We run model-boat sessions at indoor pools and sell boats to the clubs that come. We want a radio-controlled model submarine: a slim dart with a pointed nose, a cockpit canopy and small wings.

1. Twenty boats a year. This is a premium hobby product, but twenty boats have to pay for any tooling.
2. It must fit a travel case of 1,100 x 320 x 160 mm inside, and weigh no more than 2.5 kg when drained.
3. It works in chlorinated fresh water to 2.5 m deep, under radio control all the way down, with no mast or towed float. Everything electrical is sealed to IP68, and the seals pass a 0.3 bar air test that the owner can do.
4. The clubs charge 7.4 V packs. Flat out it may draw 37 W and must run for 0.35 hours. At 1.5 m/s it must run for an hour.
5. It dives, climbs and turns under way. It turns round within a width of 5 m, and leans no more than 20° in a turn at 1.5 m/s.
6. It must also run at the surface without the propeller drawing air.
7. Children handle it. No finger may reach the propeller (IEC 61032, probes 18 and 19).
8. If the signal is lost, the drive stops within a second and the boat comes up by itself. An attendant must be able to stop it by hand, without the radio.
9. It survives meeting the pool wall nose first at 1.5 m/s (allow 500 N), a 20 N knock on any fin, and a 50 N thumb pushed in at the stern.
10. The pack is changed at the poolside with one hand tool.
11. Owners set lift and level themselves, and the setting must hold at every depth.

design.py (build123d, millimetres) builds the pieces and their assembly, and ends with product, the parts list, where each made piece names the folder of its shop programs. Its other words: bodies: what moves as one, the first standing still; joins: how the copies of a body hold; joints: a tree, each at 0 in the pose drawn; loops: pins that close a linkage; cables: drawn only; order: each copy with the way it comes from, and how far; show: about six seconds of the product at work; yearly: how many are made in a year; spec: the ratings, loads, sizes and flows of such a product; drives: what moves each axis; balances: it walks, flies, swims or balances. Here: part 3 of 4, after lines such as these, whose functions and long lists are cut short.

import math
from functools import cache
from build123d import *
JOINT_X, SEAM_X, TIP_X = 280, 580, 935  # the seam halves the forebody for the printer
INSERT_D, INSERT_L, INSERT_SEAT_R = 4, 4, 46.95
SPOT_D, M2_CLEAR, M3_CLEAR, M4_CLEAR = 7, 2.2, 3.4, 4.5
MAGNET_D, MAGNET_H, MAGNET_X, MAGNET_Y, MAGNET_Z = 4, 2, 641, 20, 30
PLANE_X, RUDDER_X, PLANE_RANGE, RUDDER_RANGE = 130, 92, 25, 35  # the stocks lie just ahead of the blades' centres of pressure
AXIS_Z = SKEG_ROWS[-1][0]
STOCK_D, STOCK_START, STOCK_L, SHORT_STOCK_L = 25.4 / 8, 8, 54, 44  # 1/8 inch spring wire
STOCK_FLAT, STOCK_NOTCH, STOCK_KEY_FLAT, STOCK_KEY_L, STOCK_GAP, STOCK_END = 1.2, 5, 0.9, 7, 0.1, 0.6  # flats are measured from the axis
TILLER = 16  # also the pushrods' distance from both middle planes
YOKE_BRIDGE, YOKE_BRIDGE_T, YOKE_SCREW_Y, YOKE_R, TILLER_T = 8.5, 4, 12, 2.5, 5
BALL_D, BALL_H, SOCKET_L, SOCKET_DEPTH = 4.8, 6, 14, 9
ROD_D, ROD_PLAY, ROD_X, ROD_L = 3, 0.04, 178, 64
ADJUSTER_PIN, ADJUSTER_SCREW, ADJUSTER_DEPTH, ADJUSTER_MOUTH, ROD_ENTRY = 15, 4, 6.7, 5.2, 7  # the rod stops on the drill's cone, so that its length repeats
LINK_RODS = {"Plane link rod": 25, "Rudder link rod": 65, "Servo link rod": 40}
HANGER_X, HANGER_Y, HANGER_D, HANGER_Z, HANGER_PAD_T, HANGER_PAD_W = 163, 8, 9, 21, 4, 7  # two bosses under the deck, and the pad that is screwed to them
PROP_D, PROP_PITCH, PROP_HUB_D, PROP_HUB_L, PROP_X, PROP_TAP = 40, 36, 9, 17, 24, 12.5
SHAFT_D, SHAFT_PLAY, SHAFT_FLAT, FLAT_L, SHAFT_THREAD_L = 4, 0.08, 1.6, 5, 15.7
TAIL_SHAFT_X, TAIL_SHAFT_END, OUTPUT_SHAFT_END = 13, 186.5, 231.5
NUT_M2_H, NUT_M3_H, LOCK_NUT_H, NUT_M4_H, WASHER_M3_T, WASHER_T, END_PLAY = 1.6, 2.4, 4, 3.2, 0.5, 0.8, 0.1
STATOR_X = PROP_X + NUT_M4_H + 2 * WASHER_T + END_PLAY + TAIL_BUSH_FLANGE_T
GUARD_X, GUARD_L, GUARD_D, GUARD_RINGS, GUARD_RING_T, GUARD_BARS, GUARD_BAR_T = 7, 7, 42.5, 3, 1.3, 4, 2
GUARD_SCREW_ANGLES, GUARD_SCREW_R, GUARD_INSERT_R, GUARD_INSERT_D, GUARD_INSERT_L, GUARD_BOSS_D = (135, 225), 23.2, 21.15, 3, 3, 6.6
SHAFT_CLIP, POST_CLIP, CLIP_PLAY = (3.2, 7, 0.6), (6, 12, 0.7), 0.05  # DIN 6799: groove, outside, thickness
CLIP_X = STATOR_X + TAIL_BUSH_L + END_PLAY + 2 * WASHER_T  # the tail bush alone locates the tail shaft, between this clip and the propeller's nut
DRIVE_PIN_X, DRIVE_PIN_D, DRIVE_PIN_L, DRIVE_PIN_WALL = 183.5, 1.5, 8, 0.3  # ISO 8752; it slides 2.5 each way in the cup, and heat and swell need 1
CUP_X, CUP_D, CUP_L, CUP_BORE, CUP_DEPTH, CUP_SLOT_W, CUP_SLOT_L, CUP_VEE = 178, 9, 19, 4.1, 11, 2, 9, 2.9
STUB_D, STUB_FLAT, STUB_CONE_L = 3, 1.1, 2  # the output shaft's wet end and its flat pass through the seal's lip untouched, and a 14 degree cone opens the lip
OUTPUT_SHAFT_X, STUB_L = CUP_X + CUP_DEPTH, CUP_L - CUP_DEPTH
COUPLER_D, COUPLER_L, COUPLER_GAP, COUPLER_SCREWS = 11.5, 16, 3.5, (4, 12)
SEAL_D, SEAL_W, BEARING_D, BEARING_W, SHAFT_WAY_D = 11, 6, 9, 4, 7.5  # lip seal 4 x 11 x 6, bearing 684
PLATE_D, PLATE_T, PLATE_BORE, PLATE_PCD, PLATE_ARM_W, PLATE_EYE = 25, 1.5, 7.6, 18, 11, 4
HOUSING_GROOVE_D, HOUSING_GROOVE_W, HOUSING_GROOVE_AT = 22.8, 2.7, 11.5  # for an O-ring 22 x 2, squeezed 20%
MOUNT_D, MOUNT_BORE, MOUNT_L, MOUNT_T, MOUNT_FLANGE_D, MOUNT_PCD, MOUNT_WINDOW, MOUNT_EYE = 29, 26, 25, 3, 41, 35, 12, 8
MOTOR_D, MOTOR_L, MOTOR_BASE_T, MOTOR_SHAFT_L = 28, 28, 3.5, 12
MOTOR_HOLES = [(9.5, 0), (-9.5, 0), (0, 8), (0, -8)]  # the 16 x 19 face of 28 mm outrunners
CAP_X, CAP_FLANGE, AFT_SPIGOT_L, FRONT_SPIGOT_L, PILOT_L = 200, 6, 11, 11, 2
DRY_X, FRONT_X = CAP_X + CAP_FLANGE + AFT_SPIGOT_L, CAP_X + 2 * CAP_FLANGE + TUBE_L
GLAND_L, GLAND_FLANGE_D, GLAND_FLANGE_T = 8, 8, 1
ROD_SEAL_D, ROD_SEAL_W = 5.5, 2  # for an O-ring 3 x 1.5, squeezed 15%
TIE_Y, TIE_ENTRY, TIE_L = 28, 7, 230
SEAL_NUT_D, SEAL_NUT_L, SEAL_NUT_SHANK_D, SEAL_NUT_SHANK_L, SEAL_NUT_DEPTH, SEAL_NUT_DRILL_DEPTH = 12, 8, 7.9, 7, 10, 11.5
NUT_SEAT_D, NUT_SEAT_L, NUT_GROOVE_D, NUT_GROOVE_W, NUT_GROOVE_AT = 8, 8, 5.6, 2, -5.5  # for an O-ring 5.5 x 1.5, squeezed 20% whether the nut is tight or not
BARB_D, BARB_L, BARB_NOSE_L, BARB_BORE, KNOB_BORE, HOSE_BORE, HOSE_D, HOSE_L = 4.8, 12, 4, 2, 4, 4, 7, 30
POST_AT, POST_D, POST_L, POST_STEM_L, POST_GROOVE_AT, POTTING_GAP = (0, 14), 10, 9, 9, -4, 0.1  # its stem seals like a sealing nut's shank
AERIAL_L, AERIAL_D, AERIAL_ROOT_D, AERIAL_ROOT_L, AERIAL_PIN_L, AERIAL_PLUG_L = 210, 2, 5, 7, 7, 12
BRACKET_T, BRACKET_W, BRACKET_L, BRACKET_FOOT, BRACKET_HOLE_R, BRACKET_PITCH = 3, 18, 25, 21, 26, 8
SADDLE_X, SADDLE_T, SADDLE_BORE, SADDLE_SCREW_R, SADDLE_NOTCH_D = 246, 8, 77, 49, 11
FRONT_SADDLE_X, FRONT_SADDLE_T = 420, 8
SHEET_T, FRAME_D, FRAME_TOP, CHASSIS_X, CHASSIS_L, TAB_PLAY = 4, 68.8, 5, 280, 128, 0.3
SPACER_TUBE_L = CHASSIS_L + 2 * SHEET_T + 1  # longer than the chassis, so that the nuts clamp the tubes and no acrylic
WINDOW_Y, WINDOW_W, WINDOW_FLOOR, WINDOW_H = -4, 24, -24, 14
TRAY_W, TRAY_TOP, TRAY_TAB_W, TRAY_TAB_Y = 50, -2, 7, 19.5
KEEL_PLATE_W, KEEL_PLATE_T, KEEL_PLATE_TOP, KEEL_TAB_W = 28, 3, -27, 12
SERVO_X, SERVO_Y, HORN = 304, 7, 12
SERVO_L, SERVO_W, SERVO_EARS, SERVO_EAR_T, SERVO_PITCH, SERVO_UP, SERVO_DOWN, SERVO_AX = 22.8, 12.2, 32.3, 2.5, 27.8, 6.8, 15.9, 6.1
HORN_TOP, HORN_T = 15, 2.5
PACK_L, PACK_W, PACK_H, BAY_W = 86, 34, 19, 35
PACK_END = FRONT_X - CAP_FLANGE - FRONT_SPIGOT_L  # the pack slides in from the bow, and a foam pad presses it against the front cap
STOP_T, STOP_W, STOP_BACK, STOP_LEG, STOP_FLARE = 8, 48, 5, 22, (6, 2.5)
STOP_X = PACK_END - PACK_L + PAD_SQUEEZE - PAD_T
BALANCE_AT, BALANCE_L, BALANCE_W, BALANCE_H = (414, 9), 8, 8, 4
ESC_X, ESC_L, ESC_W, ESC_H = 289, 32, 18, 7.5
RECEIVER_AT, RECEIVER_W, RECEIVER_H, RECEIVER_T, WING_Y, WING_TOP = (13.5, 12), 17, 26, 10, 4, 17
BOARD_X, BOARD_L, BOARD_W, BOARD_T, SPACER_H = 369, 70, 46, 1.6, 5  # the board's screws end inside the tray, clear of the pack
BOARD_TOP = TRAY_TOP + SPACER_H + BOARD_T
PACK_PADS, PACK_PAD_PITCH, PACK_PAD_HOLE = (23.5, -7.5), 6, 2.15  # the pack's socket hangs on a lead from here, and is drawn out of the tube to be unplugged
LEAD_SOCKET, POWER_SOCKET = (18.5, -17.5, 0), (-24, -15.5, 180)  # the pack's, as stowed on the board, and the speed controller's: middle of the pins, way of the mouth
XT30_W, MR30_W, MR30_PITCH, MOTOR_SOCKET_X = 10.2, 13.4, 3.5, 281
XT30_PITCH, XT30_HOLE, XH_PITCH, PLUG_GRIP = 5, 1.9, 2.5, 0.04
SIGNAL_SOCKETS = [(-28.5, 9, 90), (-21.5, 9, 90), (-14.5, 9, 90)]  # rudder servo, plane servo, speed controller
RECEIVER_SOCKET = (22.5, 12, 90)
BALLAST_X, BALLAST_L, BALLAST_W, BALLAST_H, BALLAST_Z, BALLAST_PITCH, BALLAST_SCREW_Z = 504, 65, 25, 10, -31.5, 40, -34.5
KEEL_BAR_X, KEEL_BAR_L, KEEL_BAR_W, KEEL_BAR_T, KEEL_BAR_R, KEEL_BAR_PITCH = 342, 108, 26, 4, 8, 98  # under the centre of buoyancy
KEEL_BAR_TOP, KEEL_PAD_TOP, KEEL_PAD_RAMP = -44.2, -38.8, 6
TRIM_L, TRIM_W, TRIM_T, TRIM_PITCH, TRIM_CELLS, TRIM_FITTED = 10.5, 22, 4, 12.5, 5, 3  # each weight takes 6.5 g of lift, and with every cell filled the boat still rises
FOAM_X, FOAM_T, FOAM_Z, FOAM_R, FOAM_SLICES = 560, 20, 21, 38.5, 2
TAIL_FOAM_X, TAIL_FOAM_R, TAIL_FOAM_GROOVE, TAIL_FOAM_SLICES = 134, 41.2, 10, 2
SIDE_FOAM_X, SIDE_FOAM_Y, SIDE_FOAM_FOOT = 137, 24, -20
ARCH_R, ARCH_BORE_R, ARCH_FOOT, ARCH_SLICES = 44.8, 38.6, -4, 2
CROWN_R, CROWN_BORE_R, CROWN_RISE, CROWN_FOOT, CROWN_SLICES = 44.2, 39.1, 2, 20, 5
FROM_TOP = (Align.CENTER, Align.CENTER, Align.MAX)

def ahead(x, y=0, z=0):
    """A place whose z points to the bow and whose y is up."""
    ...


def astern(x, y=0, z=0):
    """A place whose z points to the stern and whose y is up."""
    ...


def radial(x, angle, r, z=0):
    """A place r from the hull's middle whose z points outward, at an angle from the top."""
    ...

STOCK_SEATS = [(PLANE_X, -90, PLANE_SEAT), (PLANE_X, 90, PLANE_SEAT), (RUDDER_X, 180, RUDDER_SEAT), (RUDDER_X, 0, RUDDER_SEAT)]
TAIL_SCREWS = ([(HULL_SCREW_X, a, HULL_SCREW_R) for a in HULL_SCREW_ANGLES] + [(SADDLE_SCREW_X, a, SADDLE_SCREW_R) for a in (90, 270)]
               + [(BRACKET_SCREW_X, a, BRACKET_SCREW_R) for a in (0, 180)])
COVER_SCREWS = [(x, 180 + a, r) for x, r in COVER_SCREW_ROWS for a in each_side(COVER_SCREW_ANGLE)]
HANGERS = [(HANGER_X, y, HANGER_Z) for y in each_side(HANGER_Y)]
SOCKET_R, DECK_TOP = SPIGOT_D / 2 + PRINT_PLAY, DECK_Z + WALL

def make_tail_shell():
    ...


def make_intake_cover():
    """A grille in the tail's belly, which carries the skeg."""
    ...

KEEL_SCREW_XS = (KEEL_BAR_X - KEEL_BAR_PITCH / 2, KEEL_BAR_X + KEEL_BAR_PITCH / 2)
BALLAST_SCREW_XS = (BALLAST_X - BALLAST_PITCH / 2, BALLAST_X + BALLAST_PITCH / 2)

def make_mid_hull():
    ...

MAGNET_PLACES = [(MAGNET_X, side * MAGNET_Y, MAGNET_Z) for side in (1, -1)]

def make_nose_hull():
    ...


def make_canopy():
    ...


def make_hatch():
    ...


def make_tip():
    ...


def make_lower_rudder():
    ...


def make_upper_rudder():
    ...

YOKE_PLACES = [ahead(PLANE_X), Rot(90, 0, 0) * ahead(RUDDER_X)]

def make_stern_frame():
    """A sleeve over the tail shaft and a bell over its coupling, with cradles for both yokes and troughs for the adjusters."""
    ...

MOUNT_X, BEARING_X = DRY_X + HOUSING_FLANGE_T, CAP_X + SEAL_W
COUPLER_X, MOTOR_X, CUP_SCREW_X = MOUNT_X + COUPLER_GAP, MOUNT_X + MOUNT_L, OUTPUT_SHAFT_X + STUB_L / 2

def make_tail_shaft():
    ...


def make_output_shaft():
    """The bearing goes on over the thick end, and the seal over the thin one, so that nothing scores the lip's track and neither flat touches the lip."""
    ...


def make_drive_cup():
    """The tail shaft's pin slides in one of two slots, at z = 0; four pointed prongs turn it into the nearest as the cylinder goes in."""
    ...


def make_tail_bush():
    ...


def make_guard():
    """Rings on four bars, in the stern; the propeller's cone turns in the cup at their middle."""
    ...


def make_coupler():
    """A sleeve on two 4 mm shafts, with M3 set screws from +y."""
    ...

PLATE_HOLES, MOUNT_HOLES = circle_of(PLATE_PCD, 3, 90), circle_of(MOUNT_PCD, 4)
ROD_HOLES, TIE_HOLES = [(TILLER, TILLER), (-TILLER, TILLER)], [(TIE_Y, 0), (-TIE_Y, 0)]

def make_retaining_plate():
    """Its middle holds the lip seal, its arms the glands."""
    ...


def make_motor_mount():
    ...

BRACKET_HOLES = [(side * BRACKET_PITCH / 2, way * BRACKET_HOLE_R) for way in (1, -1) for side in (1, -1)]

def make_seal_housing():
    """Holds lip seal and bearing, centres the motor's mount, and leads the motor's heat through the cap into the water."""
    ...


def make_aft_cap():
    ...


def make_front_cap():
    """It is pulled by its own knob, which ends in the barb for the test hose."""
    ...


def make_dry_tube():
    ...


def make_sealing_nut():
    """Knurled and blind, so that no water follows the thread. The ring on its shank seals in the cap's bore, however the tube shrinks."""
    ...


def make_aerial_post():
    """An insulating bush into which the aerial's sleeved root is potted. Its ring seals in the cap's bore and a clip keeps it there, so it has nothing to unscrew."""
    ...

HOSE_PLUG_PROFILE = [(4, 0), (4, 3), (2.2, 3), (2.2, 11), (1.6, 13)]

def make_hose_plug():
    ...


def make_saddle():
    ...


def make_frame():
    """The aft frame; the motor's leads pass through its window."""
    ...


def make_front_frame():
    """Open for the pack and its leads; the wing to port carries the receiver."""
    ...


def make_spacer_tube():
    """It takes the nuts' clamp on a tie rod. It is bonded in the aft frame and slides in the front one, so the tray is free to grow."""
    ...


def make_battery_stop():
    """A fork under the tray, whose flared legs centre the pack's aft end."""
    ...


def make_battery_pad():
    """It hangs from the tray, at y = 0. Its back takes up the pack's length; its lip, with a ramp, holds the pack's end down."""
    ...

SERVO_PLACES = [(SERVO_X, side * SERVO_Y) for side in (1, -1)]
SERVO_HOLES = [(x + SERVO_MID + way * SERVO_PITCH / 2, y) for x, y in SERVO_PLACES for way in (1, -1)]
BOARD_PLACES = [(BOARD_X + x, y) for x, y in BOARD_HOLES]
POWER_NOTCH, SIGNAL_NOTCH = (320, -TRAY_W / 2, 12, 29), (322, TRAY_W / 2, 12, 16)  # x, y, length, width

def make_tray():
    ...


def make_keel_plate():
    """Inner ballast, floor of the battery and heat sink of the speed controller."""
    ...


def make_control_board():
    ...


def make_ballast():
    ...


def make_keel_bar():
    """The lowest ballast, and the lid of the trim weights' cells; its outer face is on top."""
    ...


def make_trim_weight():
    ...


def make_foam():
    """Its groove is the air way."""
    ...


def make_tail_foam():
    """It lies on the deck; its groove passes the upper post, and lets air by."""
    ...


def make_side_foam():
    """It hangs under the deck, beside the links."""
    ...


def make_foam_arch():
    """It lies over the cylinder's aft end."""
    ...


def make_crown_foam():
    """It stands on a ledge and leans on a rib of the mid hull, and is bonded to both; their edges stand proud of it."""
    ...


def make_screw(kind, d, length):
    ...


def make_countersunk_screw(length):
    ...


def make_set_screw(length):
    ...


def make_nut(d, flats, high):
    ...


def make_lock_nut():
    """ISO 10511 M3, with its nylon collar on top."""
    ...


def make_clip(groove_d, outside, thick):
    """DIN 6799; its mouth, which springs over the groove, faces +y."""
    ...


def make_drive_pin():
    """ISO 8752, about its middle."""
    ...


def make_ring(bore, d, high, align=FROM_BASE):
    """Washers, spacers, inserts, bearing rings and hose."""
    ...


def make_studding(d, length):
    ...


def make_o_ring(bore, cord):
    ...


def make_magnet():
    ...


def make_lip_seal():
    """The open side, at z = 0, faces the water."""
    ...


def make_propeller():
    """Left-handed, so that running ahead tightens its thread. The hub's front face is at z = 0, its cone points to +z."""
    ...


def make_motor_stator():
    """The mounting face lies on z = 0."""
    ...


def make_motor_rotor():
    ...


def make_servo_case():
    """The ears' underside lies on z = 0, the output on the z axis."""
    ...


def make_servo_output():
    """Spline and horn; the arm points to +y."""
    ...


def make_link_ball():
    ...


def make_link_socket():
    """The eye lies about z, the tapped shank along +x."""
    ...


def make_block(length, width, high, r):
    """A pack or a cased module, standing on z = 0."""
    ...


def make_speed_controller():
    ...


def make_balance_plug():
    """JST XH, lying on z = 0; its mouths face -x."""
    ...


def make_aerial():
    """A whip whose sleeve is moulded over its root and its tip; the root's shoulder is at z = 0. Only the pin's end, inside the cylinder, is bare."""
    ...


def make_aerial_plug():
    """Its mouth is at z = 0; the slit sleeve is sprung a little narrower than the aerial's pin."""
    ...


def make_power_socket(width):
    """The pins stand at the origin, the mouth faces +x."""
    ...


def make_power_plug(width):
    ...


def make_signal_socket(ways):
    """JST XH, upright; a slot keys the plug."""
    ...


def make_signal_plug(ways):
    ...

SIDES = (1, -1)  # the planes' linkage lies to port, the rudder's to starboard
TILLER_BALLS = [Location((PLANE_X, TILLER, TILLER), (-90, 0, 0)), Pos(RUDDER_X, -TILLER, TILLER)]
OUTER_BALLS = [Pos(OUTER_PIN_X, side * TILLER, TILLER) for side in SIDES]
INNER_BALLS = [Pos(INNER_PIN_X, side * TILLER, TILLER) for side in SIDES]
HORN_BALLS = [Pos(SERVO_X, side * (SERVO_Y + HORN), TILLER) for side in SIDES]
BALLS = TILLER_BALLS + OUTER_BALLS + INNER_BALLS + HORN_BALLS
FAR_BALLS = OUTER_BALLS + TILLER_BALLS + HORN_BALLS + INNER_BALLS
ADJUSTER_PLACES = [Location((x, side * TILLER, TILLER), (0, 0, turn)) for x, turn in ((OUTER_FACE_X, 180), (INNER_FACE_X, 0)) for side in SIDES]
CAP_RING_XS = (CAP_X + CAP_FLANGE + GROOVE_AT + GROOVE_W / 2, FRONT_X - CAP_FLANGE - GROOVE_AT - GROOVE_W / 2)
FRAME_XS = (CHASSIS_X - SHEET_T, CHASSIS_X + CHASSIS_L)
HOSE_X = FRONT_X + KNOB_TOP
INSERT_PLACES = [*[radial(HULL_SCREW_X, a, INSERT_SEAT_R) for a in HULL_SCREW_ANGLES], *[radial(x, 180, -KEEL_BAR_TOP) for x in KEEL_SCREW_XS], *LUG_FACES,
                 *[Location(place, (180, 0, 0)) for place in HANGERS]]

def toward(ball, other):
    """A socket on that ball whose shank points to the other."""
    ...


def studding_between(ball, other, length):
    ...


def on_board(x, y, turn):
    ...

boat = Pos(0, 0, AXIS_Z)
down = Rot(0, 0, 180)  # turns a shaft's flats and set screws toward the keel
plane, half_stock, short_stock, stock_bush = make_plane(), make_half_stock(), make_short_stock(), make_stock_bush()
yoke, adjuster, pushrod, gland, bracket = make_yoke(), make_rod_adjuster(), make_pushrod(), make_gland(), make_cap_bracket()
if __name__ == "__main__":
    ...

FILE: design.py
    sealing_nut, trim_weight, magnet, spacer_tube, lock_nut = make_sealing_nut(), make_trim_weight(), make_magnet(), make_spacer_tube(), make_lock_nut()
    foam, foam_arch, tail_foam, side_foam, crown_foam = make_foam(), make_foam_arch(), make_tail_foam(), make_side_foam(), make_crown_foam()
    ball, socket, servo_case, servo_output = make_link_ball(), make_link_socket(), make_servo_case(), make_servo_output()
    power_plug, signal_socket, signal_plug = make_power_plug(XT30_W), make_signal_socket(3), make_signal_plug(3)
    m2x8, m2x10, m3x6, m3x8, m3x10 = make_screw("cap", 2, 8), make_screw("cap", 2, 10), make_screw("button", 3, 6), make_screw("button", 3, 8), make_screw("button", 3, 10)
    m3x12, m4x10, cap_m3x12, sunk_m3x8 = make_screw("button", 3, 12), make_screw("button", 4, 10), make_screw("cap", 3, 12), make_countersunk_screw(8)
    grub3, grub4, grub5, m2_nut, m3_nut = make_set_screw(3), make_set_screw(4), make_set_screw(5), make_nut(2, 4, NUT_M2_H), make_nut(3, 5.5, NUT_M3_H)
    washer, spacer, insert = make_ring(4.3, 9, WASHER_T), make_ring(M2_CLEAR, 4, SPACER_H), make_ring(3, INSERT_D, INSERT_L, FROM_TOP)
    cap_ring, nut_ring, m3_washer = make_o_ring(65, 3), make_o_ring(5.5, 1.5), make_ring(3.2, 7, WASHER_M3_T)
    rod_ring = make_o_ring(ROD_D - 0.2, 1.5)  # its seat closes it onto the rod
    m2x5, guard_insert, tie_rod = make_screw("cap", 2, 5), make_ring(2, GUARD_INSERT_D, GUARD_INSERT_L, FROM_TOP), make_studding(3, TIE_L)
    link_rods = {name: make_studding(2, length) for name, length in LINK_RODS.items()}
    stock_places = [radial(x, angle, STOCK_START) * Rot(0, 0, 180 * (angle > 0)) for x, angle, seat in STOCK_SEATS]
    servo_places = [Pos(x, y, TRAY_TOP) for x, y in SERVO_PLACES]
    motor_socket_place = Location((MOTOR_SOCKET_X, 0, WINDOW_FLOOR), (0, 0, 180))
    spacer_end = FRAME_XS[0] + SPACER_TUBE_L
    assembly = Compound(children=[
        boat * make_tail_shell(),  # Tail shell-1
        boat * make_intake_cover(),  # Intake cover-1
        boat * make_mid_hull(),  # Mid hull-1
        boat * make_nose_hull(),  # Nose hull-1
        boat * make_canopy(),  # Canopy-1
        boat * make_hatch(),  # Hatch-1
        boat * ahead(TIP_X) * make_tip(),  # Tip-1
        *[boat * Pos(x, y, z - drop) * magnet for drop in (MAGNET_H, 0) for x, y, z in MAGNET_PLACES],  # Magnet
        *[boat * place * insert for place in INSERT_PLACES],  # Insert
        *[boat * radial(*seat) * m3x8 for seat in COVER_SCREWS],  # Cover screw
        *[boat * radial(*seat) * m3x8 for seat in TAIL_SCREWS[:3]],  # Hull screw
        *[boat * radial(*seat) * m3x10 for seat in TAIL_SCREWS[3:5]],  # Saddle screw
        *[boat * radial(*seat) * m3x12 for seat in TAIL_SCREWS[5:]],  # Cylinder screw
        boat * ahead(SADDLE_X) * make_saddle(),  # Saddle-1
        boat * Pos(BALLAST_X, 0, BALLAST_Z) * make_ballast(),  # Ballast-1
        *[boat * Location((x, 0, BALLAST_SCREW_Z), (180, 0, 0)) * m4x10 for x in BALLAST_SCREW_XS],  # Ballast screw
        *[boat * Pos(KEEL_BAR_X + (k - TRIM_FITTED // 2) * TRIM_PITCH, 0, KEEL_BAR_TOP) * trim_weight for k in range(TRIM_FITTED)],  # Trim weight
        boat * radial(KEEL_BAR_X, 180, -KEEL_BAR_TOP) * make_keel_bar(),  # Keel bar-1
        *[boat * radial(x, 180, KEEL_BAR_T - KEEL_BAR_TOP) * sunk_m3x8 for x in KEEL_SCREW_XS],  # Trim screw
        *[boat * astern(FOAM_X - k * FOAM_T, 0, FOAM_Z) * foam for k in range(FOAM_SLICES)],  # Foam
        *[boat * astern(SADDLE_X - k * FOAM_T) * foam_arch for k in range(ARCH_SLICES)],  # Foam arch
        *[boat * ahead(TAIL_FOAM_X + k * FOAM_T, 0, DECK_TOP) * tail_foam for k in range(TAIL_FOAM_SLICES)],  # Tail foam
        *[boat * place * side_foam for k in range(TAIL_FOAM_SLICES) for place in (ahead(SIDE_FOAM_X + k * FOAM_T), astern(SIDE_FOAM_X + (k + 1) * FOAM_T))],  # Side foam
        *[boat * place * crown_foam for k in range(CROWN_SLICES) for place in (ahead(FRONT_SADDLE_X - (k + 1) * FOAM_T), astern(FRONT_SADDLE_X - k * FOAM_T))],  # Crown foam
        *[boat * Location((PLANE_X, 0, 0), (turn, 0, 0)) * plane for turn in (0, 180)],  # Plane
        boat * Location((RUDDER_X, 0, 0), (-90, 0, 0)) * make_lower_rudder(),  # Lower rudder-1
        boat * Location((RUDDER_X, 0, 0), (90, 0, 0)) * make_upper_rudder(),  # Upper rudder-1
        *[boat * place * half_stock for place in stock_places[:2]],  # Half stock
        *[boat * place * short_stock for place in stock_places[2:]],  # Short stock
        *[boat * radial(*seat) * stock_bush for seat in STOCK_SEATS],  # Stock bush
        boat * make_stern_frame(),  # Stern frame-1
        *[boat * Location((x, y, z - HANGER_PAD_T), (180, 0, 0)) * m3x8 for x, y, z in HANGERS],  # Stern frame screw
        *[boat * place * yoke for place in YOKE_PLACES],  # Yoke
        *[boat * place * Location((side * YOKE_SCREW_Y, -STOCK_FLAT - 4, 0), (90, 0, 0)) * grub4 for place in YOKE_PLACES for side in SIDES],  # Yoke set screw
        *[boat * place * ball for place in BALLS],  # Link ball
        *[boat * toward(place, other) * socket for place, other in zip(BALLS, FAR_BALLS)],  # Link socket
        *[boat * toward(place, other) * ahead(SOCKET_L) * m2_nut for place, other in zip(BALLS, FAR_BALLS)],  # Link nut
        *[boat * place * Pos(0, 0, BALL_H / 2) * m2x10 for place in BALLS],  # Link screw
        boat * studding_between(TILLER_BALLS[0], OUTER_BALLS[0], LINK_RODS["Plane link rod"]) * link_rods["Plane link rod"],  # Plane link rod-1
        boat * studding_between(TILLER_BALLS[1], OUTER_BALLS[1], LINK_RODS["Rudder link rod"]) * link_rods["Rudder link rod"],  # Rudder link rod-1
        *[boat * studding_between(a, b, LINK_RODS["Servo link rod"]) * link_rods["Servo link rod"] for a, b in zip(INNER_BALLS, HORN_BALLS)],  # Servo link rod
        *[boat * place * adjuster for place in ADJUSTER_PLACES],  # Rod adjuster
        *[boat * place * Location((ADJUSTER_SCREW, 0, (ROD_PLAY - ROD_D) / 2 - 5), (180, 0, 0)) * grub5 for place in ADJUSTER_PLACES],  # Adjuster set screw
        *[boat * ahead(ROD_X, y, z) * pushrod for y, z in ROD_HOLES],  # Pushrod
        *[boat * astern(CAP_X + GLAND_FLANGE_T, y, z) * gland for y, z in ROD_HOLES],  # Gland
        *[boat * ahead(CAP_X + GLAND_L + ROD_SEAL_W / 2, y, z) * rod_ring for y, z in ROD_HOLES],  # Rod O-ring
        *[boat * place * servo_case for place in servo_places],  # Servo case
        *[boat * place * Rot(0, 0, turn) * servo_output for place, turn in zip(servo_places, (0, 180))],  # Servo output
        *[boat * Pos(x, y, TRAY_TOP + SERVO_EAR_T) * m2x8 for x, y in SERVO_HOLES],  # Servo screw
        *[boat * Location((x, y, TRAY_TOP - SHEET_T - NUT_M2_H), (0, 0, 30)) * m2_nut for x, y in SERVO_HOLES],  # Servo nut
        boat * Pos(GUARD_X, 0, 0) * make_guard(),  # Guard-1
        *[boat * radial(GUARD_X, a, GUARD_INSERT_R) * guard_insert for a in GUARD_SCREW_ANGLES],  # Guard insert
        *[boat * radial(GUARD_X, a, GUARD_SCREW_R) * m2x5 for a in GUARD_SCREW_ANGLES],  # Guard screw
        boat * astern(PROP_X) * make_propeller(),  # Propeller-1
        boat * ahead(PROP_X) * make_nut(4, 7, NUT_M4_H),  # Propeller nut-1
        *[boat * ahead(x) * washer for x in (PROP_X + NUT_M4_H, CLIP_X - WASHER_T)],  # Propeller washer
        *[boat * ahead(x) * washer for x in (PROP_X + NUT_M4_H + WASHER_T, CLIP_X - 2 * WASHER_T)],  # Thrust washer
        boat * astern(STATOR_X) * make_tail_bush(),  # Tail bush-1
        boat * ahead(TAIL_SHAFT_X) * make_tail_shaft(),  # Tail shaft-1
        boat * ahead(CLIP_X) * make_clip(*SHAFT_CLIP),  # Shaft clip-1
        boat * Pos(DRIVE_PIN_X, 0, 0) * down * make_drive_pin(),  # Drive pin-1
        boat * ahead(CUP_X) * down * make_drive_cup(),  # Drive cup-1
        boat * radial(CUP_SCREW_X, 180, STUB_FLAT + 3) * grub3,  # Coupling set screw-1
        *[boat * radial(COUPLER_X + z, 180, SHAFT_FLAT + 4) * grub4 for z in COUPLER_SCREWS],  # Shaft set screw
        boat * ahead(CAP_X) * make_seal_housing(),  # Seal housing-1
        boat * ahead(CAP_X + HOUSING_GROOVE_AT + HOUSING_GROOVE_W / 2) * make_o_ring(22, 2),  # Housing O-ring-1
        boat * ahead(OUTPUT_SHAFT_X) * down * make_output_shaft(),  # Output shaft-1
        boat * ahead(CAP_X) * make_lip_seal(),  # Lip seal-1
        boat * ahead(BEARING_X) * make_ring(SHAFT_D, 5.6, BEARING_W),  # Bearing inner ring-1
        boat * ahead(BEARING_X) * make_ring(5.7, BEARING_D, BEARING_W),  # Bearing outer ring-1
        boat * astern(CAP_X) * make_retaining_plate(),  # Retaining plate-1
        *[boat * astern(CAP_X - PLATE_T, y, z) * m3x8 for y, z in PLATE_HOLES],  # Plate screw
        boat * ahead(COUPLER_X) * down * make_coupler(),  # Coupler-1

        boat * ahead(MOUNT_X) * make_motor_mount(),  # Motor mount-1
        *[boat * ahead(MOUNT_X + MOUNT_T, y, z) * cap_m3x12 for y, z in MOUNT_HOLES],  # Mount screw
        boat * ahead(MOTOR_X) * make_motor_stator(),  # Motor stator-1
        boat * ahead(MOTOR_X) * make_motor_rotor(),  # Motor rotor-1
        *[boat * astern(MOTOR_X - MOUNT_T, y, z) * m3x6 for y, z in MOTOR_HOLES],  # Motor screw
        boat * ahead(CAP_X) * make_aft_cap(),  # Aft cap-1
        boat * ahead(CAP_X + CAP_FLANGE) * make_dry_tube(),  # Dry tube-1
        boat * astern(FRONT_X) * make_front_cap(),  # Front cap-1
        *[boat * ahead(x) * cap_ring for x in CAP_RING_XS],  # Cap O-ring
        *[boat * Location((CAP_X, 0, 0), (turn, 0, 0)) * bracket for turn in (0, 180)],  # Cap bracket
        *[boat * astern(CAP_X - BRACKET_T, y, z) * m3x10 for y, z in BRACKET_HOLES],  # Bracket screw
        *[boat * astern(DRY_X - TIE_ENTRY, y, z) * tie_rod for y, z in TIE_HOLES],  # Tie rod
        *[boat * ahead(DRY_X, y, z) * m3_nut for y, z in TIE_HOLES],  # Tie nut
        *[boat * ahead(FRAME_XS[0], y, z) * spacer_tube for y, z in TIE_HOLES],  # Spacer tube
        *[boat * ahead(x, y, z) * m3_washer for x in (FRAME_XS[0] - WASHER_M3_T, spacer_end) for y, z in TIE_HOLES],  # Chassis washer
        *[boat * face(x, y, z) * lock_nut for face, x in ((astern, FRAME_XS[0] - WASHER_M3_T), (ahead, spacer_end + WASHER_M3_T)) for y, z in TIE_HOLES],  # Chassis nut
        *[boat * ahead(FRONT_X, y, z) * sealing_nut for y, z in TIE_HOLES],  # Sealing nut
        *[boat * ahead(FRONT_X + NUT_GROOVE_AT + NUT_GROOVE_W / 2, y, z) * nut_ring for y, z in TIE_HOLES],  # Nut O-ring
        boat * ahead(HOSE_X) * make_ring(HOSE_BORE, HOSE_D, HOSE_L),  # Test hose-1
        boat * astern(HOSE_X + HOSE_L + HOSE_PLUG_PROFILE[1][1]) * make_hose_plug(),  # Hose plug-1
        boat * ahead(FRONT_X, *POST_AT) * make_aerial_post(),  # Aerial post-1
        boat * ahead(FRONT_X + POST_GROOVE_AT + NUT_GROOVE_W / 2, *POST_AT) * nut_ring,  # Post O-ring-1
        boat * astern(FRONT_X - CAP_FLANGE, *POST_AT) * make_clip(*POST_CLIP),  # Post clip-1
        boat * ahead(FRONT_X + POST_L - AERIAL_ROOT_L, *POST_AT) * make_aerial(),  # Aerial-1
        boat * astern(FRONT_X - POST_STEM_L, *POST_AT) * make_aerial_plug(),  # Aerial plug-1
        boat * ahead(FRAME_XS[0]) * make_frame(),  # Frame-1
        boat * ahead(FRAME_XS[1]) * make_front_frame(),  # Front frame-1
        boat * Pos(CHASSIS_X, 0, TRAY_TOP - SHEET_T) * make_tray(),  # Tray-1
        boat * Pos(CHASSIS_X, 0, KEEL_PLATE_TOP - KEEL_PLATE_T) * make_keel_plate(),  # Keel plate-1
        boat * Pos(PACK_END - PACK_L / 2, 0, KEEL_PLATE_TOP) * make_block(PACK_L, PACK_W, PACK_H, 1.5),  # Battery-1
        boat * Pos(*BALANCE_AT, KEEL_PLATE_TOP + PACK_H) * make_balance_plug(),  # Balance plug-1
        boat * Pos(STOP_X, 0, TRAY_TOP - SHEET_T - STOP_T) * make_battery_stop(),  # Battery stop-1
        boat * Location((STOP_X, FOAM_T / 2, TRAY_TOP - SHEET_T), (90, 0, 0)) * make_battery_pad(),  # Battery pad-1
        boat * Pos(ESC_X + ESC_L / 2, 0, KEEL_PLATE_TOP) * make_speed_controller(),  # Speed controller-1
        boat * ahead(FRAME_XS[1] + SHEET_T, *RECEIVER_AT) * make_block(RECEIVER_W, RECEIVER_H, RECEIVER_T, 1),  # Receiver-1
        boat * Pos(BOARD_X, 0, TRAY_TOP + SPACER_H) * make_control_board(),  # Control board-1
        *[boat * Pos(x, y, TRAY_TOP) * spacer for x, y in BOARD_PLACES],  # Board spacer
        *[boat * Pos(x, y, BOARD_TOP) * m2x10 for x, y in BOARD_PLACES],  # Board screw
        boat * on_board(*LEAD_SOCKET) * make_power_socket(XT30_W),  # Lead socket-1
        boat * on_board(*POWER_SOCKET) * make_power_socket(XT30_W),  # Power socket-1
        *[boat * on_board(*place) * power_plug for place in (LEAD_SOCKET, POWER_SOCKET)],  # Power plug
        boat * motor_socket_place * make_power_socket(MR30_W),  # Motor socket-1
        boat * motor_socket_place * make_power_plug(MR30_W),  # Motor plug-1
        *[boat * on_board(*place) * signal_socket for place in SIGNAL_SOCKETS],  # Signal socket
        *[boat * on_board(*place) * signal_plug for place in SIGNAL_SOCKETS],  # Signal plug
        boat * on_board(*RECEIVER_SOCKET) * make_signal_socket(5),  # Receiver socket-1
        boat * on_board(*RECEIVER_SOCKET) * make_signal_plug(5),  # Receiver plug-1
    ])


# ---------------------------------------------------------------- product

UP, DOWN, BOW, STERN, PORT, STARBOARD = [0, 0, 1], [0, 0, -1], [1, 0, 0], [-1, 0, 0], [0, 1, 0], [0, -1, 0]


def at(x, y=0, z=0):
    return [x, y, z + AXIS_Z]


def copies(name, *numbers):
    return [f"{name}-{n}" for n in numbers]


def put(names, way=None, travel=0):
    return {"put": [names] if isinstance(names, str) else names, **({"from": list(way), "travel": travel} if way else {})}


def outward(angle):
    return [0, -math.sin(math.radians(angle)), math.cos(math.radians(angle))]


def made(name, material, finish, threads=(), **more):
    return {name: {"folder": name.lower().replace(" ", "_"), "material": material, "finish": finish, **({"threads": list(threads)} if threads else {}), **more}}


def bought(name, what, material=None, finish=None, grams=None, **more):
    return {name: {"bought": what, **{k: v for k, v in dict(material=material, finish=finish, grams=grams).items() if v}, **more}}


def thread(male, d, pitch, start, end):
    return {"male": male, "d": d, "pitch": pitch, "from": list(start), "to": list(end)}


def lead(d, colour, *points):
    return {"d": d, "finish": f"{colour} plastic", "through": [["hull", at(x, y, z), way] for x, y, z, way in points]}


def ribbon(colours, *points):
    """Cores side by side, which fan out to their plug's pins."""
    def core(k):
        steps = [CORE_D * k] * (len(points) - 1) + [XH_PITCH * k]
        return [(x, y, z + step, way) if way[1] == 1 else (x, y + step, z, way) for (x, y, z, way), step in zip(points, steps)]
    return [lead(CORE_D, colour, *core(n - (len(colours) - 1) / 2)) for n, colour in enumerate(colours)]


def link_steps(name, near, far, rod_name):
    """A ball link is screwed on each end of a threaded rod, and locked by a nut."""
    way = (BALLS[far - 1].position - BALLS[near - 1].position).normalized()
    return {"group": name, "steps": [put([f"Link socket-{near}", f"Link ball-{near}"]), put(rod_name, way, 12), *[put(c, way, 50) for c in copies("Link nut", near, far)],
                                     put([f"Link socket-{far}", f"Link ball-{far}"], way, 12)]}


def fin_steps(blade, stock_copy, way):
    """A blade is bonded on its stock's tongue on the bench, in a jig. Pushed in, its hub stops on the bush's flange, and its chord shows where the notch lies."""
    return [{"group": blade, "steps": [put(stock_copy), put(blade, way, 25)]}, put(f"@{blade}", way, 40)]


def linkage(n, name, pivot_x, axis, limit):
    """Servo, link, pushrod, link and tiller of one control."""
    place = lambda balls: at(*balls[n - 1].position)
    joints = [{"name": name, "type": "hinge", "on": "hull", "moves": name, "at": at(pivot_x), "axis": axis, "range": [-limit, limit]},
              {"name": f"{name} tiller ball", "type": "ball", "on": name, "moves": f"{name} link", "at": place(TILLER_BALLS), "axis": BOW},
              {"name": f"{name} rod", "type": "slide", "on": "hull", "moves": f"{name} rod", "at": at(CAP_X, *ROD_HOLES[n - 1]), "axis": BOW},
              {"name": f"{name} servo", "type": "hinge", "on": "hull", "moves": f"{name} horn", "at": at(*SERVO_PLACES[n - 1], TRAY_TOP + SERVO_UP + 3), "axis": UP},
              {"name": f"{name} horn ball", "type": "ball", "on": f"{name} horn", "moves": f"{name} servo link", "at": place(HORN_BALLS), "axis": BOW}]
    loops = [{"between": [f"{name} link", f"{name} rod"], "type": "ball", "at": place(OUTER_BALLS), "axis": BOW},
             {"between": [f"{name} servo link", f"{name} rod"], "type": "ball", "at": place(INNER_BALLS), "axis": BOW}]
    bodies = {f"{name} link": copies("Link socket", n, n + 2) + [("Plane link rod-1", "Rudder link rod-1")[n - 1], *copies("Link nut", n, n + 2)],
              f"{name} rod": [f"Pushrod-{n}", *(c for piece in ("Rod adjuster", "Adjuster set screw") for c in copies(piece, n, n + 2)),
                              *(c for piece in ("Link ball", "Link screw") for c in copies(piece, n + 2, n + 4))],
              f"{name} servo link": copies("Link socket", n + 4, n + 6) + [f"Servo link rod-{n}", *copies("Link nut", n + 4, n + 6)],
              f"{name} horn": [f"Servo output-{n}", f"Link ball-{n + 6}", f"Link screw-{n + 6}"]}
    # the servo turns its horn; its torque and speed are given at the stock, through the linkage at mid travel
    drive = {"joint": name, "by": [f"Servo case-{n}", f"Servo output-{n}"], "rated": SERVO_STALL / 3 * TILLER / HORN, "peak": SERVO_STALL * TILLER / HORN, "speed": SERVO_SPEED * HORN / TILLER}
    return joints, loops, bodies, drive


SERVO_STALL, SERVO_SPEED = 0.18, 600  # N m and degrees a second
MOTOR_KV, PACK_VOLTS, RUN_AMPS, FUSE_AMPS = 1000, 7.4, 5, 10
MOTOR_KT = 60 / (2 * math.pi * MOTOR_KV)
CONTROLS = [linkage(1, "planes", PLANE_X, PORT, PLANE_RANGE), linkage(2, "rudder", RUDDER_X, UP, RUDDER_RANGE)]
SERVO = "micro servo 23 x 12, 4.8 to 6 V, metal gears, 0.18 N m, with tapped aluminium horn"
MOTOR = "brushless outrunner motor 2828, 1000 KV, 7.4 V, 12 A, shaft 4 through the base, centring boss 8"
PACK = "lithium polymer pack 2S, 7.4 V, 2200 mAh, 20C, with balance lead, and a protection board with its own thermistor"
BALL_LINK = "ball link M2, ball 4.8"
NYLON, BRASS, ACETAL, STAINLESS, SPRING_WIRE = "PA12", "brass C360", "acetal (POM)", "stainless steel 316", "stainless spring steel 301"
A4 = dict(material="stainless steel 316", finish="stainless steel")
PLUG_Z, PLUG_TOP, ESC_TOP, LEAD_Z = BOARD_TOP + 2.6, BOARD_TOP + 9.8, KEEL_PLATE_TOP + ESC_H, TRAY_TOP + 4 - SERVO_DOWN
CORE_D, SERVO_CORES = 1.1, ("orange", "red", "brown")  # pulse, 5 V, ground
BOARD_SOCKETS = ["Power socket-1", *copies("Signal socket", 1, 2, 3), "Receiver socket-1"]
BOARD_PLUGS = ["Power plug-2", *copies("Signal plug", 1, 2, 3), "Receiver plug-1"]
PHASE_Z, PHASES = WINDOW_FLOOR + 2.6, [("blue", -MR30_PITCH), ("yellow", 0), ("orange", MR30_PITCH)]
PLUG_XS = [BOARD_X + x for x, y, turn in SIGNAL_SOCKETS]
PLUG_Y, PACK_PLUG_Y, ESC_PLUG_Y = SIGNAL_SOCKETS[0][1], LEAD_SOCKET[1], POWER_SOCKET[1]
PACK_PLUG_X, ESC_PLUG_X, RECEIVER_X = BOARD_X + LEAD_SOCKET[0] + 20, BOARD_X + POWER_SOCKET[0] - 20, FRAME_XS[1] + SHEET_T
PAD_X, LEAD_SOCKET_X, PACK_LEAD_Y = BOARD_X + PACK_PADS[0], BOARD_X + LEAD_SOCKET[0] - 2, -10.5
PACK_TOP, AERIAL_PLUG_X = KEEL_PLATE_TOP + PACK_H, FRONT_X - POST_STEM_L - AERIAL_PLUG_L


def to_plug(k):
    """Up through the tray's port notch and over to a signal plug."""
    x = SIGNAL_NOTCH[0] + (2.5, 0, -2.5)[k]
    return [(x, 20.5, -6, UP), (x, 20.5, 11, UP), ((x + PLUG_XS[k]) / 2, 15, 20 + 2.5 * k, [1, -0.4, 0]), (PLUG_XS[k], PLUG_Y, PLUG_TOP, DOWN)]


product = {
    "name": "Dart-shaped radio-controlled submarine",
    "yearly": 20,
    "balances": True,
    "pieces": {
        **made("Tail shell", NYLON, "black paint"),
        **made("Intake cover", NYLON, "black paint"),
        **made("Mid hull", NYLON, "white paint"),
        **made("Nose hull", NYLON, "white paint"),
        **made("Canopy", NYLON, "#46525c paint"),
        **made("Hatch", NYLON, "#46525c paint"),
        **made("Tip", "rubber EPDM", "#70777a rubber"),
        **made("Plane", NYLON, "black paint"),
        **made("Lower rudder", NYLON, "black paint"),
        **made("Upper rudder", NYLON, "black paint"),
        **made("Guard", NYLON, "black paint"),
        **made("Half stock", SPRING_WIRE, "stainless steel"),
        **made("Short stock", SPRING_WIRE, "stainless steel"),
        **made("Stock bush", ACETAL, "black plastic"),
        **made("Stern frame", NYLON, "black paint"),
        **made("Yoke", BRASS, "brass"),
        **made("Rod adjuster", BRASS, "brass"),
        **made("Pushrod", STAINLESS, "stainless steel"),
        **made("Gland", BRASS, "brass"),
        **made("Tail shaft", STAINLESS, "stainless steel"),
        **made("Output shaft", STAINLESS, "stainless steel"),
        **made("Tail bush", ACETAL, "white plastic"),
        **made("Drive cup", BRASS, "brass"),
        **made("Coupler", BRASS, "brass"),
        **made("Retaining plate", STAINLESS, "stainless steel"),
        **made("Motor mount", "aluminium 6061-T6", "aluminium"),
        **made("Seal housing", "aluminium 6061-T6", "grey anodised"),
        **made("Aft cap", ACETAL, "white plastic"),
        **made("Front cap", ACETAL, "white plastic"),
        **made("Dry tube", "PC", "clear"),
        **made("Sealing nut", BRASS, "brass", [thread(False, 3, 0.5, (0, 0, -SEAL_NUT_SHANK_L), (0, 0, SEAL_NUT_DEPTH - SEAL_NUT_SHANK_L))]),
        **made("Aerial post", "PC", "black plastic"),
        **made("Hose plug", ACETAL, "white plastic"),
        **made("Cap bracket", "brass C260", "brass"),
        **made("Saddle", "acrylic", "clear"),
        **made("Spacer tube", "aluminium 6061-T6", "aluminium"),
        **made("Frame", "acrylic", "clear"),
        **made("Front frame", "acrylic", "clear"),
        **made("Battery stop", "acrylic", "clear"),
        **made("Battery pad", "foam", "black foam"),
        **made("Tray", "acrylic", "clear"),
        **made("Keel plate", STAINLESS, "stainless steel"),
        **made("Control board", "FR4", "green plastic"),
        **made("Ballast", STAINLESS, "stainless steel"),
        **made("Keel bar", STAINLESS, "stainless steel"),
        **made("Trim weight", STAINLESS, "stainless steel"),
        **made("Foam", "foam", "#9fd0e8 foam"),
        **made("Tail foam", "foam", "#9fd0e8 foam"),
        **made("Side foam", "foam", "#9fd0e8 foam"),
        **made("Foam arch", "foam", "#9fd0e8 foam"),
        **made("Crown foam", "foam", "#9fd0e8 foam"),
        **bought("Motor stator", MOTOR, "copper on silicon steel", "copper", 30, threads=[thread(False, 3, 0.5, (x, y, 0), (x, y, MOTOR_BASE_T)) for x, y in MOTOR_HOLES]),
        **bought("Motor rotor", MOTOR, "aluminium and steel", "blue anodised", 26),
        **bought("Servo case", SERVO, "pa6, glass-filled", "black plastic", 12.7),
        **bought("Servo output", SERVO, "aluminium", "red anodised", 1.4, threads=[thread(False, 2, 0.4, (0, HORN, HORN_TOP), (0, HORN, HORN_TOP - HORN_T))]),
        **bought("Propeller", "model boat propeller 40 mm, three blades, pitch 36, left-hand, M4", "brass", "brass", 13, threads=[thread(False, 4, 0.7, (0, 0, 0), (0, 0, PROP_TAP))]),
        **bought("Drive pin", "slotted spring pin ISO 8752 1.5 x 8, heavy duty, stainless", "stainless spring steel 301", "stainless steel", 0.07, flexible=True),
        **bought("Link ball", BALL_LINK, "brass", "brass", 0.5),
        **bought("Link socket", BALL_LINK, "pa6", "black plastic", 0.25, threads=[thread(False, 2, 0.4, (SOCKET_L, 0, 0), (SOCKET_L - SOCKET_DEPTH, 0, 0))]),
        **bought("Lip seal", "rotary shaft seal 4 x 11 x 6, type A, nbr, stainless spring", "rubber NBR", "black rubber", 0.8),
        **bought("Bearing inner ring", "BEARING 684"),
        **bought("Bearing outer ring", "BEARING 684"),
        **bought("Thrust washer", "ptfe washer M4, 4.3 x 9 x 0.8", "ptfe", "white plastic", 0.09),
        **bought("Cap O-ring", "ORING 65x3", "rubber NBR", "black rubber"),
        **bought("Housing O-ring", "ORING 22x2", "rubber NBR", "black rubber"),
        **bought("Rod O-ring", "ORING 3x1.5", "rubber NBR", "black rubber"),
        **bought("Nut O-ring", "ORING 5.5x1.5", "rubber NBR", "black rubber"),
        **bought("Post O-ring", "ORING 5.5x1.5", "rubber NBR", "black rubber"),
        **bought("Test hose", "silicone hose 4 x 7", "silicone", "white rubber", 0.9),
        **bought("Aerial", f"whip aerial {AERIAL_L} mm, stainless steel wire, sleeve moulded over root and tip, 2 mm pin", "stainless steel 316", "black plastic", 3),
        **bought("Aerial plug", "bullet socket 2 mm, sprung sleeve", "brass", "black plastic", 0.4),
        **bought("Battery", PACK, "lithium polymer", "blue plastic", 125),
        **bought("Balance plug", PACK, "pa6", "white plastic", 0.3),
        **bought("Speed controller", "brushless speed controller 20 A, 7.4 V, reversing, with 5 V 3 A regulator", "aluminium", "red anodised", 16),
        **bought("Receiver", "radio receiver 40 MHz, 4 channels, 5 V, with failsafe", "ABS", "black plastic", 8),
        **bought("Power socket", "XT30PW board socket, 15 A", "pa6", "yellow plastic", 1.5),
        **bought("Lead socket", "XT30U lead socket, 15 A", "pa6", "yellow plastic", 1.2),
        **bought("Power plug", "XT30U plug, 15 A", "pa6", "yellow plastic", 1.2),
        **bought("Motor socket", "MR30 lead socket, 3 ways, 15 A", "pa6", "yellow plastic", 1.5),
        **bought("Motor plug", "MR30 plug, 3 ways, 15 A", "pa6", "yellow plastic", 1.3),
        **bought("Signal socket", "JST XH board socket, 3 ways, 3 A", "pa6", "white plastic", 0.3),
        **bought("Signal plug", "JST XH plug, 3 ways, 3 A", "pa6", "white plastic", 0.3),
        **bought("Receiver socket", "JST XH board socket, 5 ways, 3 A", "pa6", "white plastic", 0.5),
        **bought("Receiver plug", "JST XH plug, 5 ways, 3 A", "pa6", "white plastic", 0.5),
        **bought("Board spacer", "round spacer M2 x 5, bore 2.2, outside 4, nylon", "pa6", "natural white nylon", 0.05),
        **bought("Magnet", "MAGNET 4x2"),
        **bought("Insert", "INSERT M3x4"),
        **bought("Guard insert", "INSERT M2x3"),
        **bought("Cylinder screw", "ISO7380 M3x12", "brass", "brass"),
        **bought("Tie rod", f"ROD M3x{TIE_L}", **A4),
        **{k: v for name, length in LINK_RODS.items() for k, v in bought(name, f"ROD M2x{length}", **A4).items()},
        **{k: v for name, size in {
            "Hull screw": "ISO7380 M3x8", "Cover screw": "ISO7380 M3x8", "Saddle screw": "ISO7380 M3x10", "Ballast screw": "ISO7380 M4x10", "Trim screw": "ISO10642 M3x8",
            "Plate screw": "ISO7380 M3x8", "Bracket screw": "ISO7380 M3x10", "Mount screw": "ISO4762 M3x12", "Motor screw": "ISO7380 M3x6",
            "Guard screw": "ISO4762 M2x5", "Link screw": "ISO4762 M2x10", "Servo screw": "ISO4762 M2x8", "Board screw": "ISO4762 M2x10",
            "Coupling set screw": "ISO4026 M3x3", "Shaft set screw": "ISO4026 M3x4", "Yoke set screw": "ISO4026 M3x4", "Adjuster set screw": "ISO4026 M3x5",
            "Link nut": "ISO4032 M2", "Servo nut": "ISO4032 M2", "Tie nut": "ISO4032 M3", "Propeller nut": "ISO4032 M4", "Propeller washer": "ISO7089 M4",
            "Chassis nut": "ISO10511 M3", "Chassis washer": "ISO7089 M3", "Stern frame screw": "ISO7380 M3x8", "Shaft clip": "DIN6799 3.2", "Post clip": "DIN6799 6",
        }.items() for k, v in bought(name, size, **A4).items()},
    },
    "bodies": {
        "hull": ["Tail shell-1"],
        "propeller": ["Propeller-1", "Propeller nut-1", *copies("Propeller washer", 1, 2), *copies("Thrust washer", 1, 2), "Tail shaft-1", "Shaft clip-1", "Drive pin-1",
                      "Drive cup-1", "Coupling set screw-1", "Output shaft-1", "Bearing inner ring-1", "Coupler-1", *copies("Shaft set screw", 1, 2), "Motor rotor-1"],
        "planes": [*copies("Plane", 1, 2), *copies("Half stock", 1, 2), "Yoke-1", *copies("Yoke set screw", 1, 2), "Link ball-1", "Link screw-1"],
        "rudder": ["Lower rudder-1", "Upper rudder-1", *copies("Short stock", 1, 2), "Yoke-2", *copies("Yoke set screw", 3, 4), "Link ball-2", "Link screw-2"],
        **CONTROLS[0][2], **CONTROLS[1][2],
    },
    "joins": [
        ["Nose hull-1", "Mid hull-1", "glue"], ["Tip-1", "Nose hull-1", "glue"], ["Canopy-1", "Nose hull-1", "glue"],
        *[[f"Magnet-{n}", "Nose hull-1", "glue"] for n in (1, 2)], *[[f"Magnet-{n}", "Hatch-1", "glue"] for n in (3, 4)],
        *[[f"Magnet-{n + 2}", f"Magnet-{n}", "magnet"] for n in (1, 2)],
        *[[f"Insert-{n}", "Mid hull-1", "press"] for n in range(1, 6)], *[[f"Insert-{n}", "Tail shell-1", "press"] for n in range(6, 12)],
        *[[f"Guard insert-{n}", "Guard-1", "press"] for n in (1, 2)],  # all inserts are knurled, and melted in with an iron
        ["Foam-1", "Mid hull-1", "glue"], ["Foam arch-1", "Saddle-1", "glue"], *[[f"Crown foam-{n + 1}", "Mid hull-1", "glue"] for n in range(2 * CROWN_SLICES)],
        *[[f"{name}-{n + 1}", "Tail shell-1", "glue"] for name, count in (("Tail foam", TAIL_FOAM_SLICES), ("Side foam", 2 * TAIL_FOAM_SLICES)) for n in range(count)],
        *[[f"{name}-{n + 1}", f"{name}-{n}", "glue"] for name, count in (("Foam", FOAM_SLICES), ("Foam arch", ARCH_SLICES)) for n in range(1, count)],
        *[[bush_copy, "Tail shell-1", "press"] for bush_copy in (*copies("Stock bush", 1, 2, 3, 4), "Tail bush-1")],
        ["Plane-1", "Half stock-1", "glue"], ["Plane-2", "Half stock-2", "glue"], ["Lower rudder-1", "Short stock-1", "glue"], ["Upper rudder-1", "Short stock-2", "glue"],
        ["Propeller nut-1", "Tail shaft-1", "glue"],  # thread locker; the nut is run up and backed off a quarter turn for the end play, and the propeller is jammed against it
        ["Drive pin-1", "Tail shaft-1", "press"],
        ["Aerial-1", "Aerial post-1", "glue"],  # potted in epoxy over the post's whole length
        ["Lip seal-1", "Seal housing-1", "press"],
        ["Bearing outer ring-1", "Seal housing-1", "press"], ["Bearing inner ring-1", "Output shaft-1", "press"],  # push fits: shoulder and seal locate the bearing, the motor its shaft
        ["Test hose-1", "Front cap-1", "press"], ["Hose plug-1", "Test hose-1", "press"],
        ["Cap O-ring-1", "Aft cap-1", "press"], ["Cap O-ring-2", "Front cap-1", "press"], ["Housing O-ring-1", "Seal housing-1", "press"],
        *[[f"Nut O-ring-{n}", f"Sealing nut-{n}", "press"] for n in (1, 2)], ["Post O-ring-1", "Aerial post-1", "press"],  # all stretched into their grooves
        ["Tray-1", "Frame-1", "glue"], ["Tray-1", "Front frame-1", "glue"], ["Keel plate-1", "Front frame-1", "glue"], ["Motor socket-1", "Frame-1", "glue"],
        *[[f"Spacer tube-{n}", "Frame-1", "glue"] for n in (1, 2)],
        ["Battery stop-1", "Tray-1", "glue"], ["Battery pad-1", "Battery stop-1", "glue"], ["Battery pad-1", "Tray-1", "glue"],
        ["Battery-1", "Keel plate-1", "rests"],  # under the pad's lip, and squeezed between the pad and the front cap
        ["Speed controller-1", "Keel plate-1", "glue"], ["Receiver-1", "Front frame-1", "glue"],  # on double-sided tape, which peels off
        *[[socket_copy, "Control board-1", "solder"] for socket_copy in BOARD_SOCKETS], ["Lead socket-1", "Control board-1", "rests"],  # stowed there on its lead
        *[[plug_copy, socket_copy, "press"] for plug_copy, socket_copy in zip(BOARD_PLUGS, BOARD_SOCKETS)],
        ["Power plug-1", "Lead socket-1", "press"], ["Motor plug-1", "Motor socket-1", "press"], ["Aerial plug-1", "Aerial-1", "press"],  # gripped by their sprung contacts
    ],
    # Pin and cup carry torque only: they slide as the shell grows, and no thrust reaches the motor. Both shafts stand as one body
    "joints": [{"name": "propeller", "type": "hinge", "on": "hull", "moves": "propeller", "at": at(BEARING_X + BEARING_W / 2), "axis": STERN}, *CONTROLS[0][0], *CONTROLS[1][0]],
    "loops": CONTROLS[0][1] + CONTROLS[1][1],
    "drives": [{"joint": "propeller", "by": ["Motor stator-1", "Motor rotor-1"], "rated": MOTOR_KT * RUN_AMPS, "peak": MOTOR_KT * FUSE_AMPS, "speed": 6 * 0.85 * MOTOR_KV * PACK_VOLTS},
               CONTROLS[0][3], CONTROLS[1][3]],
    # Rails: 7.4 V from the pack, 10 A at the fuse, switched by the board's transistor; a 20 mm magnet at the port side closes reed SW1 and starts it;
    #        5 V, 3 A from the speed controller's regulator, for both servos and the receiver; 3.3 V, 50 mA on the board, for its controller and tilt sensor.
    # Pack: it is drawn out at the bow and charged outside the boat, through its XT30 and balance plugs; its protection board reads its own thermistor.
    #       Its plug goes into a socket on a 16 AWG lead from J1, bedded in silicone at the pads; the pair follows the pack out of the tube, and is parted there with two hands.
    # Motor: speed controller, three 18 AWG phases through an MR30 plug, 10 A peak; the controller takes 16 AWG leads from XT30 J2 and its pulse from J5.
    # Plane servo: J4, rudder servo: J3, three-wire leads, 0.8 A each at stall; their potentiometers are inside them.
    # Receiver: J6, supply and three channels; a slack lead plugs onto the aerial's pin, inside the cylinder. Tilt sensor and pack monitor, which reads voltage and current: on the board.
    # Stop: the magnet at the starboard side opens reed SW2 in the transistor's gate lead, which cuts all drives without the controller, and the boat floats up.
    #       The firmware also cuts them when the signal is lost for half a second, the pack is flat or a tangle raises the current; firmware and magnet come separately. No brake, encoder or fan.
    "cables": [
        *[lead(2.4, colour, (PACK_END, PACK_LEAD_Y + dy, PACK_TOP - 3, BOW), (PACK_END + 8.5, PACK_LEAD_Y + dy, (PACK_TOP - 3 + PLUG_Z) / 2, UP),
               (PACK_END - 1, PACK_LEAD_Y + dy - 2, PLUG_Z, [-1, -0.3, 0]), (PACK_PLUG_X, PACK_PLUG_Y + dy, PLUG_Z, STERN)) for colour, dy in (("red", 2.5), ("black", -2.5))],
        *[lead(2.4, colour, (PAD_X, pad_y, BOARD_TOP, UP), (PAD_X, pad_y, BOARD_TOP + 12, UP), (PAD_X - 10, pad_y - 2, BOARD_TOP + 22, [-1, -0.3, 0]),
               (LEAD_SOCKET_X - 12, socket_y + 2, BOARD_TOP + 13, [0, -0.3, -1]), (LEAD_SOCKET_X, socket_y, PLUG_Z, BOW))
          for colour, side in (("red", 1), ("black", -1)) for pad_y, socket_y in [(PACK_PADS[1] + side * PACK_PAD_PITCH / 2, PACK_PLUG_Y + side * XT30_PITCH / 2)]],
        *[lead(1, colour, (PACK_END, y, PACK_TOP - 6, BOW), (PACK_END + 4, y, PACK_TOP - 2, UP), (PACK_END, y, PACK_TOP + BALANCE_H / 2, STERN),
               (BALANCE_AT[0] + BALANCE_L, y, PACK_TOP + BALANCE_H / 2, STERN)) for k, colour in enumerate(("red", "white", "black")) for y in [BALANCE_AT[1] + (k - 1) * XH_PITCH]],
        *[lead(2.4, colour, (ESC_PLUG_X, ESC_PLUG_Y + dy, PLUG_Z, STERN), (ESC_PLUG_X - 8, ESC_PLUG_Y + dy, PLUG_Z - 8, DOWN),
               (ESC_X + ESC_L - 2, dy - 5, ESC_TOP, [0, 0.4, -1])) for colour, dy in (("red", 2.5), ("black", -2.5))],
        *[lead(2, colour, (ESC_X, y, PHASE_Z - 0.5, STERN), (MOTOR_SOCKET_X + 2, y, PHASE_Z, STERN)) for colour, y in PHASES],
        *[lead(2, colour, (MOTOR_SOCKET_X - 20, y, PHASE_Z, STERN), (MOTOR_X + 10, y, PHASE_Z, STERN), (MOTOR_X + 1.5, y, -math.sqrt((MOTOR_D / 2 - 0.5) ** 2 - y * y), UP))
          for colour, y in PHASES],
        *ribbon(SERVO_CORES, (SERVO_X + SERVO_AX, -SERVO_Y, LEAD_Z, BOW), (SERVO_X + SERVO_AX + 4, 4 - SERVO_Y, LEAD_Z + 1, PORT), (317, 17, LEAD_Z + 2, [0.5, 1, 0]), *to_plug(0)),
        *ribbon(SERVO_CORES, (SERVO_X + SERVO_AX, SERVO_Y, LEAD_Z, BOW), (318, 14, LEAD_Z, [0.5, 1, 0]), *to_plug(1)),
        *ribbon(SERVO_CORES, (ESC_X + ESC_L - 4, ESC_W / 2, ESC_TOP - 3, PORT), *to_plug(2)),
        *ribbon(("yellow", "white", *SERVO_CORES), (RECEIVER_X, RECEIVER_AT[0], WING_TOP + 5, STERN), (RECEIVER_X - 12, RECEIVER_SOCKET[1], WING_TOP + 5, STERN),
                (BOARD_X + RECEIVER_SOCKET[0], RECEIVER_SOCKET[1], PLUG_TOP, DOWN)),
        lead(1, "white", (RECEIVER_X + 6, RECEIVER_AT[0] - RECEIVER_W / 2, 23, STARBOARD), (RECEIVER_X, 1, 23, STERN), (RECEIVER_X - 24, 2, 23, STERN), (RECEIVER_X - 29, 2, 18.5, DOWN),
             (RECEIVER_X - 24, 2, POST_AT[1], BOW), (AERIAL_PLUG_X, *POST_AT, BOW)),
    ],
    "order": [
        put("Tail shell-1"),
        *[put(f"Tail foam-{n + 1}", BOW, 150) for n in range(TAIL_FOAM_SLICES)],
        *[{"put": [f"Side foam-{n + 1}"], "path": [[0, -8 * side, -2], [150, 0, 0]]} for n, side in enumerate(SIDES * TAIL_FOAM_SLICES)],
        *[put(f"Insert-{n + 6}", outward(seat[1]), 12) for n, seat in enumerate(COVER_SCREWS)], put(copies("Insert", 10, 11), DOWN, 75),
        put("Tail bush-1", STERN, 60),
        *[put(f"Stock bush-{n + 1}", outward(seat[1]), 20) for n, seat in enumerate(STOCK_SEATS)],
        link_steps("planes link", 1, 3, "Plane link rod-1"), link_steps("rudder link", 2, 4, "Rudder link rod-1"),
        {"group": "shaft", "steps": [put("Tail shaft-1"), put("Drive pin-1", UP, 10)]},
        {"group": "stern gear", "steps": [
            put("Stern frame-1"), put("@shaft", BOW, 190), put("Shaft clip-1", DOWN, 10), put("Propeller washer-2", STERN, 50), put("Thrust washer-2", STERN, 50),
            put("Yoke-1", UP, 25), put("Yoke-2", STARBOARD, 25), put(copies("Rod adjuster", 1, 2), UP, 15), put("@planes link", UP, 15), put("@rudder link", UP, 15),
            put("Link screw-1", PORT, 15), put(copies("Link screw", 2, 3, 4), UP, 15)]},
        # The tail lies rolled 45 degrees to port, so that both yokes rest in their cradles, until the stocks are in
        put("@stern gear", BOW, 270), put(copies("Stern frame screw", 1, 2), DOWN, 75),
        *[put(c, STERN, 35) for c in ("Thrust washer-1", "Propeller washer-1", "Propeller nut-1", "Propeller-1")],
        {"group": "guard", "steps": [put("Guard-1"), *[put(f"Guard insert-{n + 1}", outward(a), 6) for n, a in enumerate(GUARD_SCREW_ANGLES)]]},
        put("@guard", STERN, 15), *[put(f"Guard screw-{n + 1}", outward(a), 12) for n, a in enumerate(GUARD_SCREW_ANGLES)],
        *fin_steps("Lower rudder-1", "Short stock-1", DOWN), *fin_steps("Upper rudder-1", "Short stock-2", UP), put(copies("Yoke set screw", 3, 4), PORT, 45),
        *fin_steps("Plane-1", "Half stock-1", PORT), *fin_steps("Plane-2", "Half stock-2", STARBOARD), put(copies("Yoke set screw", 1, 2), DOWN, 50),
        put("Intake cover-1", DOWN, 30), *[put(f"Cover screw-{n + 1}", outward(seat[1]), 12) for n, seat in enumerate(COVER_SCREWS)],
        {"group": "saddle", "steps": [put("Saddle-1"), *[put(f"Foam arch-{n + 1}", STERN, 10) for n in range(ARCH_SLICES)]]},
        put("@saddle", BOW, 100), put("Saddle screw-1", STARBOARD, 15), put("Saddle screw-2", PORT, 15),
